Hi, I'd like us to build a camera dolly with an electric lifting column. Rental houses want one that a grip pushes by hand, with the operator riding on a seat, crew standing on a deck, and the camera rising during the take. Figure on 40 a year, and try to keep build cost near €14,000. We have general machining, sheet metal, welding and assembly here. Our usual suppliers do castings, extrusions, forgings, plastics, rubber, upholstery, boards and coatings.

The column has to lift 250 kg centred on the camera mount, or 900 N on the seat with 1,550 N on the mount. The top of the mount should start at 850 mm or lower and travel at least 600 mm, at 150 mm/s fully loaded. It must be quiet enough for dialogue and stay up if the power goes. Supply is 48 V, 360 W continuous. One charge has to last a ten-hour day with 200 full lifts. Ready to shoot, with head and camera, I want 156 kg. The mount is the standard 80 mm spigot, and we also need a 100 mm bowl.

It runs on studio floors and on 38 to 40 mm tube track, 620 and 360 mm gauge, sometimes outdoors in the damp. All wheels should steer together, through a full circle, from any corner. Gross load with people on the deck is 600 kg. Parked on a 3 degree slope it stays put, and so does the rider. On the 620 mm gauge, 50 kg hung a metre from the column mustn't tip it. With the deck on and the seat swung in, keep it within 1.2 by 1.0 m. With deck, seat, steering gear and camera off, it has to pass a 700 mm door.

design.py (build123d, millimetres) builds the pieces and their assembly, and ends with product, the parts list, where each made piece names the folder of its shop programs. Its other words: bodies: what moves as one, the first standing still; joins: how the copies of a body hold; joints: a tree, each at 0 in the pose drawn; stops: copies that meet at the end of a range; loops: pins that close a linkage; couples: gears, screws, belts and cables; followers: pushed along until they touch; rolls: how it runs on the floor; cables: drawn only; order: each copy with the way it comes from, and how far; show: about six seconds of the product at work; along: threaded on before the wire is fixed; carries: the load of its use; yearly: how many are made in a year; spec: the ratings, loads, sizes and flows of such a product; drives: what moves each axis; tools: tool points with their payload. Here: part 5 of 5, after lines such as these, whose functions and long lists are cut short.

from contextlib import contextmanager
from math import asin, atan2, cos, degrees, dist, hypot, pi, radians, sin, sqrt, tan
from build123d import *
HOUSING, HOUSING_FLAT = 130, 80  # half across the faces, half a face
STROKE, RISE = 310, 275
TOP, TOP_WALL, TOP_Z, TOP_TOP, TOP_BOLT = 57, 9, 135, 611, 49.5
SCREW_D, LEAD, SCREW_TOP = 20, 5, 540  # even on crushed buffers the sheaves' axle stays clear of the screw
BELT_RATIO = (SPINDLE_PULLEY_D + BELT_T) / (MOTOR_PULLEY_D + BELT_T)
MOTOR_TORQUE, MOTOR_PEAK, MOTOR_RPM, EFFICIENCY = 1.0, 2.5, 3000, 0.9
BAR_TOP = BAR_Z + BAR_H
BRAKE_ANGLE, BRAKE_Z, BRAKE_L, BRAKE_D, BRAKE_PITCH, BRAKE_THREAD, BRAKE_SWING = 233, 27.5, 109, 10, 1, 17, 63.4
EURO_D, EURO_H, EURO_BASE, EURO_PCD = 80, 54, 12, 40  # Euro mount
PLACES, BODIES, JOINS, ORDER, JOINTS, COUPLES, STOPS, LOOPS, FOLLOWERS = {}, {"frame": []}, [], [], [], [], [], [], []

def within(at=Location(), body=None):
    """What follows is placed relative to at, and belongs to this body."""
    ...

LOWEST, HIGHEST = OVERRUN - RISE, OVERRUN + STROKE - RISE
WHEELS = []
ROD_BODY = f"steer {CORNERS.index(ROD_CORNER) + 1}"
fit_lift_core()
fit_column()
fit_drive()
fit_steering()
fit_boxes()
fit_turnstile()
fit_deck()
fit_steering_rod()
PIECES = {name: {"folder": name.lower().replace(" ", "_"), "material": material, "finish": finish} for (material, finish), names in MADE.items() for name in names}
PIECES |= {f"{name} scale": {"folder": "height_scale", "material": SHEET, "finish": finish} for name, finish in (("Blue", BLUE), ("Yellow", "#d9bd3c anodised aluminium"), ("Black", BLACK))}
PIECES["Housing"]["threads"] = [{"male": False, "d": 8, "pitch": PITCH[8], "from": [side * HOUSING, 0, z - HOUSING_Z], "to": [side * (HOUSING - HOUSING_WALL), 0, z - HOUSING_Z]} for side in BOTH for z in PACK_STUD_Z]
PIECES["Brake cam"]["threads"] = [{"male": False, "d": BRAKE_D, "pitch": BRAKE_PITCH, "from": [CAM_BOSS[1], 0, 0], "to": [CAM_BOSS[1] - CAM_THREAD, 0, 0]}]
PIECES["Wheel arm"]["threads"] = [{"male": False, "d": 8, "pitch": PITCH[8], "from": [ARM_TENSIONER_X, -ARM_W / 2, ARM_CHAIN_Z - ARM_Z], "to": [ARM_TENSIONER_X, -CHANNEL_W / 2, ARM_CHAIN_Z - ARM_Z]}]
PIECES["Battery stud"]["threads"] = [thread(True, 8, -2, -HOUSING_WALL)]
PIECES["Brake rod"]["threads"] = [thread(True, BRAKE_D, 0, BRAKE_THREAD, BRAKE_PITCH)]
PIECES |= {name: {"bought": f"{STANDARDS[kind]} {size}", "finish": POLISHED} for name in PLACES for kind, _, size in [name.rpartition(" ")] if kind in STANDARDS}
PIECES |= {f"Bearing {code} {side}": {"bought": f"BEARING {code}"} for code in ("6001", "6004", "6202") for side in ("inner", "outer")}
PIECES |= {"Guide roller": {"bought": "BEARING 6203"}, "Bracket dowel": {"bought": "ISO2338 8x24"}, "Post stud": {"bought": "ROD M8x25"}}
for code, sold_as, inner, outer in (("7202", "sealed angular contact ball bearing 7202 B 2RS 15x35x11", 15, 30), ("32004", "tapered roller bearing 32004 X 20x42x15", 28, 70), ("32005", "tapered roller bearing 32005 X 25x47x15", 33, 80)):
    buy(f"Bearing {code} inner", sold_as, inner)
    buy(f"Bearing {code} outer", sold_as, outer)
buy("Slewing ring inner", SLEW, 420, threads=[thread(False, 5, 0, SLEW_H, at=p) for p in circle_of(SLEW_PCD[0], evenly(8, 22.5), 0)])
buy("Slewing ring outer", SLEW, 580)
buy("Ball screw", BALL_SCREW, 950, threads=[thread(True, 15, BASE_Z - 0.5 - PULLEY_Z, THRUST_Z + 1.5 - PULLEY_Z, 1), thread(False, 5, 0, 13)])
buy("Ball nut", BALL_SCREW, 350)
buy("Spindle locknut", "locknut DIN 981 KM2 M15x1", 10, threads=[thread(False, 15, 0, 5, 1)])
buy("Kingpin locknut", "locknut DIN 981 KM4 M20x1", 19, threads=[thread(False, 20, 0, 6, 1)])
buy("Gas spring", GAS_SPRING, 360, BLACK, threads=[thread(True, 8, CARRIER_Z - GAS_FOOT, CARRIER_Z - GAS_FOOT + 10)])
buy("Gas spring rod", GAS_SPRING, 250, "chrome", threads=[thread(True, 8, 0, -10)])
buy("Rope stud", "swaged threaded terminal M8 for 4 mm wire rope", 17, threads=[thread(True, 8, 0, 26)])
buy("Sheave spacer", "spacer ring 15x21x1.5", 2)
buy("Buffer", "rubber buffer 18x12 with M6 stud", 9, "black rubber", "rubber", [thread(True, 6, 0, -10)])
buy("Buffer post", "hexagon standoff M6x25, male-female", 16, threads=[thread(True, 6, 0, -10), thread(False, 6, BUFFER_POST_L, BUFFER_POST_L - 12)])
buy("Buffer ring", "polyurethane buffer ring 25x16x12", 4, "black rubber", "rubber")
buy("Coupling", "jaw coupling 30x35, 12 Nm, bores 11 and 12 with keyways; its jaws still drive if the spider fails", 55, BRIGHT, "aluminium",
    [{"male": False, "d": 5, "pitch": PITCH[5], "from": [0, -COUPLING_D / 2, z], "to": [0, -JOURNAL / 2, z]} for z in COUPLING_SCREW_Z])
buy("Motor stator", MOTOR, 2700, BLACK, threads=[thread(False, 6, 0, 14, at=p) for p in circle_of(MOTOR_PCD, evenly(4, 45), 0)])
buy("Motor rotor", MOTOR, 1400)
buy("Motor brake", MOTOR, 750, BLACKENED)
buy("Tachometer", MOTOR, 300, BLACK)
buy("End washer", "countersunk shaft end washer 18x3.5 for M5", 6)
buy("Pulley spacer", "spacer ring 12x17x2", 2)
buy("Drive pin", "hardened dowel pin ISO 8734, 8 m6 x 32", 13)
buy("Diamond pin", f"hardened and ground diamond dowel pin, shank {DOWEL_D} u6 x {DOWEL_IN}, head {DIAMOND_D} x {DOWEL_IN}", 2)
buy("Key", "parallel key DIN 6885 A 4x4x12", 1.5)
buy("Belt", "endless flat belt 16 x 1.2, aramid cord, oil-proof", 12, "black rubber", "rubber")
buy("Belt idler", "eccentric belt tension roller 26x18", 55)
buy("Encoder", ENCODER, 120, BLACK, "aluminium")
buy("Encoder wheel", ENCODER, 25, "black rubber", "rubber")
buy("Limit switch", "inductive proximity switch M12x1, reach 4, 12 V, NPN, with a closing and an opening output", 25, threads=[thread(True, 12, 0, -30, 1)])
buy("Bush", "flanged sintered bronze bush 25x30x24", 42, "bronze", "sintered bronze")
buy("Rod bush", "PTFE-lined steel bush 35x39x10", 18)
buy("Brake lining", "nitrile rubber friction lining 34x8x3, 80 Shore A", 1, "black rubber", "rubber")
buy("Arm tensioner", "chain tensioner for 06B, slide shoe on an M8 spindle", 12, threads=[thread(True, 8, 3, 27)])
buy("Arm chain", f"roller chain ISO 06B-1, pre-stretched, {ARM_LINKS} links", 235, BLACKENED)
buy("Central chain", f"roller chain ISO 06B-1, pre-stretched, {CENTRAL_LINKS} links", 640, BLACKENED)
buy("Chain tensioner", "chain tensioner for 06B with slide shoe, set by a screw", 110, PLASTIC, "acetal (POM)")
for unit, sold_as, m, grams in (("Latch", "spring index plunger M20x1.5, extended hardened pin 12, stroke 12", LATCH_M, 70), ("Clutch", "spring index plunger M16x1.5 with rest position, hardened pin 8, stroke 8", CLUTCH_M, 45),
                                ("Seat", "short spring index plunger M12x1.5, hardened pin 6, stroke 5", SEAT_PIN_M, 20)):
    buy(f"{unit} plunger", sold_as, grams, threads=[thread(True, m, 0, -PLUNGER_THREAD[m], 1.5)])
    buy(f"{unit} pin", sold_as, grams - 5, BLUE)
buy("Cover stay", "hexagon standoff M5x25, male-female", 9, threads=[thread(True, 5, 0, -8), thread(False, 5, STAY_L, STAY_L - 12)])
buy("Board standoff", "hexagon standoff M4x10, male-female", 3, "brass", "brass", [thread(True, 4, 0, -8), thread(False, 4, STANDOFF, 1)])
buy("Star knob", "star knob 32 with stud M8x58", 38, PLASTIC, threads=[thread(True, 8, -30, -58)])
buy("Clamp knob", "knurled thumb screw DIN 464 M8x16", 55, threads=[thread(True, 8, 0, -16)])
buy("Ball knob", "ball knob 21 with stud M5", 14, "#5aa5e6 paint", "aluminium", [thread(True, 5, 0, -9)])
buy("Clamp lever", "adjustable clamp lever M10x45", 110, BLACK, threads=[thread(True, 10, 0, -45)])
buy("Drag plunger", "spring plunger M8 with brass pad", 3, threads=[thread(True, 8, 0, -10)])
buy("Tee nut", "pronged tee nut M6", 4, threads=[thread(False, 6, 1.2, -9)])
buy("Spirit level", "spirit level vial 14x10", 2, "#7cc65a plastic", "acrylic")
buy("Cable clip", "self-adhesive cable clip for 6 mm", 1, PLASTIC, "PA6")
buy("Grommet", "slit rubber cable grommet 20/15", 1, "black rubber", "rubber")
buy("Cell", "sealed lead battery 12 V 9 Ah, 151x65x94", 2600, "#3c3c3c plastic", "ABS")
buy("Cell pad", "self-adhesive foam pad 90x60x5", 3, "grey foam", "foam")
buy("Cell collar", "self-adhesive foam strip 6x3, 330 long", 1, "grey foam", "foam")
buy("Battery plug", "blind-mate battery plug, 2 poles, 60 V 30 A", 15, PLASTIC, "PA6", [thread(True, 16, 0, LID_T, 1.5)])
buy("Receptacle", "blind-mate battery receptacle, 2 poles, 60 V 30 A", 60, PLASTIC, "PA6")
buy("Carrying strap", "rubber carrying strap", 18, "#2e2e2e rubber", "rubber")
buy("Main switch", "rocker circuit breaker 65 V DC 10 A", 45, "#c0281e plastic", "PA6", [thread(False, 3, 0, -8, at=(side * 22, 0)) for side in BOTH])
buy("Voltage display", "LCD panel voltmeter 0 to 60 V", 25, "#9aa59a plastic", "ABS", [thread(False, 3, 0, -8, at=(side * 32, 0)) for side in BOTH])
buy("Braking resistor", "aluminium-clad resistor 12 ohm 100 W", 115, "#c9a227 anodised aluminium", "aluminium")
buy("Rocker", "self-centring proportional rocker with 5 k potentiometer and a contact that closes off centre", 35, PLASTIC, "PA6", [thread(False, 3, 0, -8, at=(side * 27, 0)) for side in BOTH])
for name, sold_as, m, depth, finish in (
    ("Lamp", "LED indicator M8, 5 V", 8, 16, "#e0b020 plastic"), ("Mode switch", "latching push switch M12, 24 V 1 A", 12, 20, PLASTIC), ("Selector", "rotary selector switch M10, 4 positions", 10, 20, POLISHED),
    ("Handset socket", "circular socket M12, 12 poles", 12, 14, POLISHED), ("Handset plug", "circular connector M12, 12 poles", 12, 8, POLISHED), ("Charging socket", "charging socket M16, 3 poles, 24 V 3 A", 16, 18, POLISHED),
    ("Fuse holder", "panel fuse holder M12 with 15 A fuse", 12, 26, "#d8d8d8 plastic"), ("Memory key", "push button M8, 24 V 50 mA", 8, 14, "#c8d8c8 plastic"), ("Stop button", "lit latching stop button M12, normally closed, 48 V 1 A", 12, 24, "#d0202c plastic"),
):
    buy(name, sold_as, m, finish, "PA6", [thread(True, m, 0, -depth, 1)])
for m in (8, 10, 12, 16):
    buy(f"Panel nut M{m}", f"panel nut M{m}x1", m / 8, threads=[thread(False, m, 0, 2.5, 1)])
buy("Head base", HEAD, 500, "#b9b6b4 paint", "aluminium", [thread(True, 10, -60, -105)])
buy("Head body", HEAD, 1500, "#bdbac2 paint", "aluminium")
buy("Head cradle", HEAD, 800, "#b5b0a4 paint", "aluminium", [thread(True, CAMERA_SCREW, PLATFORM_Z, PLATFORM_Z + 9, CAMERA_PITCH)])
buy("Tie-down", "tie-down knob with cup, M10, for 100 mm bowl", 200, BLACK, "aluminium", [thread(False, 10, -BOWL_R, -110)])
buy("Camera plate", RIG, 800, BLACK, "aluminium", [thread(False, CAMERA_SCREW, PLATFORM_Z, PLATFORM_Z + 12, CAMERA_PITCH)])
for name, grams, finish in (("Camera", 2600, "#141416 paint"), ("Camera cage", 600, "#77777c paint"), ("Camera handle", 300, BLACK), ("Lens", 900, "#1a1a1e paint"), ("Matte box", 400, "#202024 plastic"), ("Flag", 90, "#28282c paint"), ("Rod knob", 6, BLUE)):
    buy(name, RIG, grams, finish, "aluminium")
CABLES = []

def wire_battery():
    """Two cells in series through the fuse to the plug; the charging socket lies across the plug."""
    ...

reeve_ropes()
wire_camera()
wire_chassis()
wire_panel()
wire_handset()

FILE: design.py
for a in (0, 180):
    with within(Rot(0, 0, a) * Pos(HOUSING, 0, 0) * Rot(0, 0, -90)):
        wire_battery()

LIFT_FORCE = BELT_RATIO * EFFICIENCY * 2 * pi / LEAD * 1000  # newtons at the nut for each N m of the motor

product = {
    "name": "Camera dolly with electric telescopic column",
    "yearly": 40,
    "pieces": PIECES,
    "bodies": BODIES,
    # Cap screws are of class 12.9, countersunk ones 10.9. Locknuts, knobs' studs and the screws of drive, rollers and wheels go in with threadlocker.
    "joins": JOINS,
    "joints": JOINTS,
    "couples": COUPLES,
    "stops": STOPS,
    "loops": LOOPS,
    "followers": FOLLOWERS,
    # With 250 kg on the column the middle stage bears 5,700 N. The gas springs give 2,800 N of it, so the motor lifts within its rating,
    # and its peak is left for speeding up. Holding that load takes 62 N of the belt and the peak 200 N; set to 300 N a strand, it passes 270 N, and 110 N when oily.
    "drives": [{"joint": "lift", "by": ["Motor stator-1", "Motor rotor-1"], "rated": round(MOTOR_TORQUE * LIFT_FORCE), "peak": round(MOTOR_PEAK * LIFT_FORCE), "speed": round(MOTOR_RPM / 60 / BELT_RATIO * LEAD), "brake": True}],
    "tools": [{"on": "Euro mount-1", "at": [0, 0, TOP_TOP + 2 * RISE + BAR_TOP + EURO_H], "payload_kg": 250}],
    "rolls": {"along": [0, 1, 0], "wheels": WHEELS},
    # 48 V: two packs of 24 V 9 Ah in series, each fused at 15 A, through the main switch, which trips at a lasting 10 A, and the 35 A stop relay; 7.5 A rated, 19 A peak, on 50 A plugs.
    # 12 V 1 A (gate drivers, relay, chopper, limit switches) and 5 V 0.3 A (processor, encoder, lamps, handset): converters on the drive board.
    # Motor: H-bridge, 2 x 2.5 mm2; braking charges the packs, and from 57 V the chopper burns up to 270 W in the braking resistor, on a 2-core lead.
    # Brake (48 V 0.3 A, holds when dead): low-side switch; with the tachometer's input on a screened 4-core cable.
    # Encoder, selectors and lamps: the processor's pins, each by a lead of its own; the display reads the switched 48 V.
    # Limit switches: each conducts within the stroke; open, it tells the processor and blocks the bridge in its own direction.
    # Handset: 12-core lead; the rocker's potentiometer and contact must agree. Its stop button, or pulling its plug, takes the 12 V off gate drivers, brake switch and relay, so that the brake falls in.
    "cables": CABLES,
    "order": ORDER,
    "carries": [{"on": ["Seat cover-1"], "newtons": 900}, {"on": ["Euro mount-1"], "newtons": 1550}],
    "show": [
        {"move": {"lift": LOWEST, "roll": 300}, "seconds": 2.5},
        {"move": {"lift": HIGHEST, "roll": 0, "brake": -BRAKE_SWING}, "seconds": 3.5},
        {"move": {"turnstile": 70, "pan": -25, "tilt": 12, ROD_BODY: 90}, "seconds": 1.5},
        {"move": {"lift": 0, "turnstile": 0, "pan": 0, "tilt": 0, ROD_BODY: 0}, "seconds": 1.5},
    ],
    "spec": {"grams": 156000, "volts": 48, "watts": 360},
}
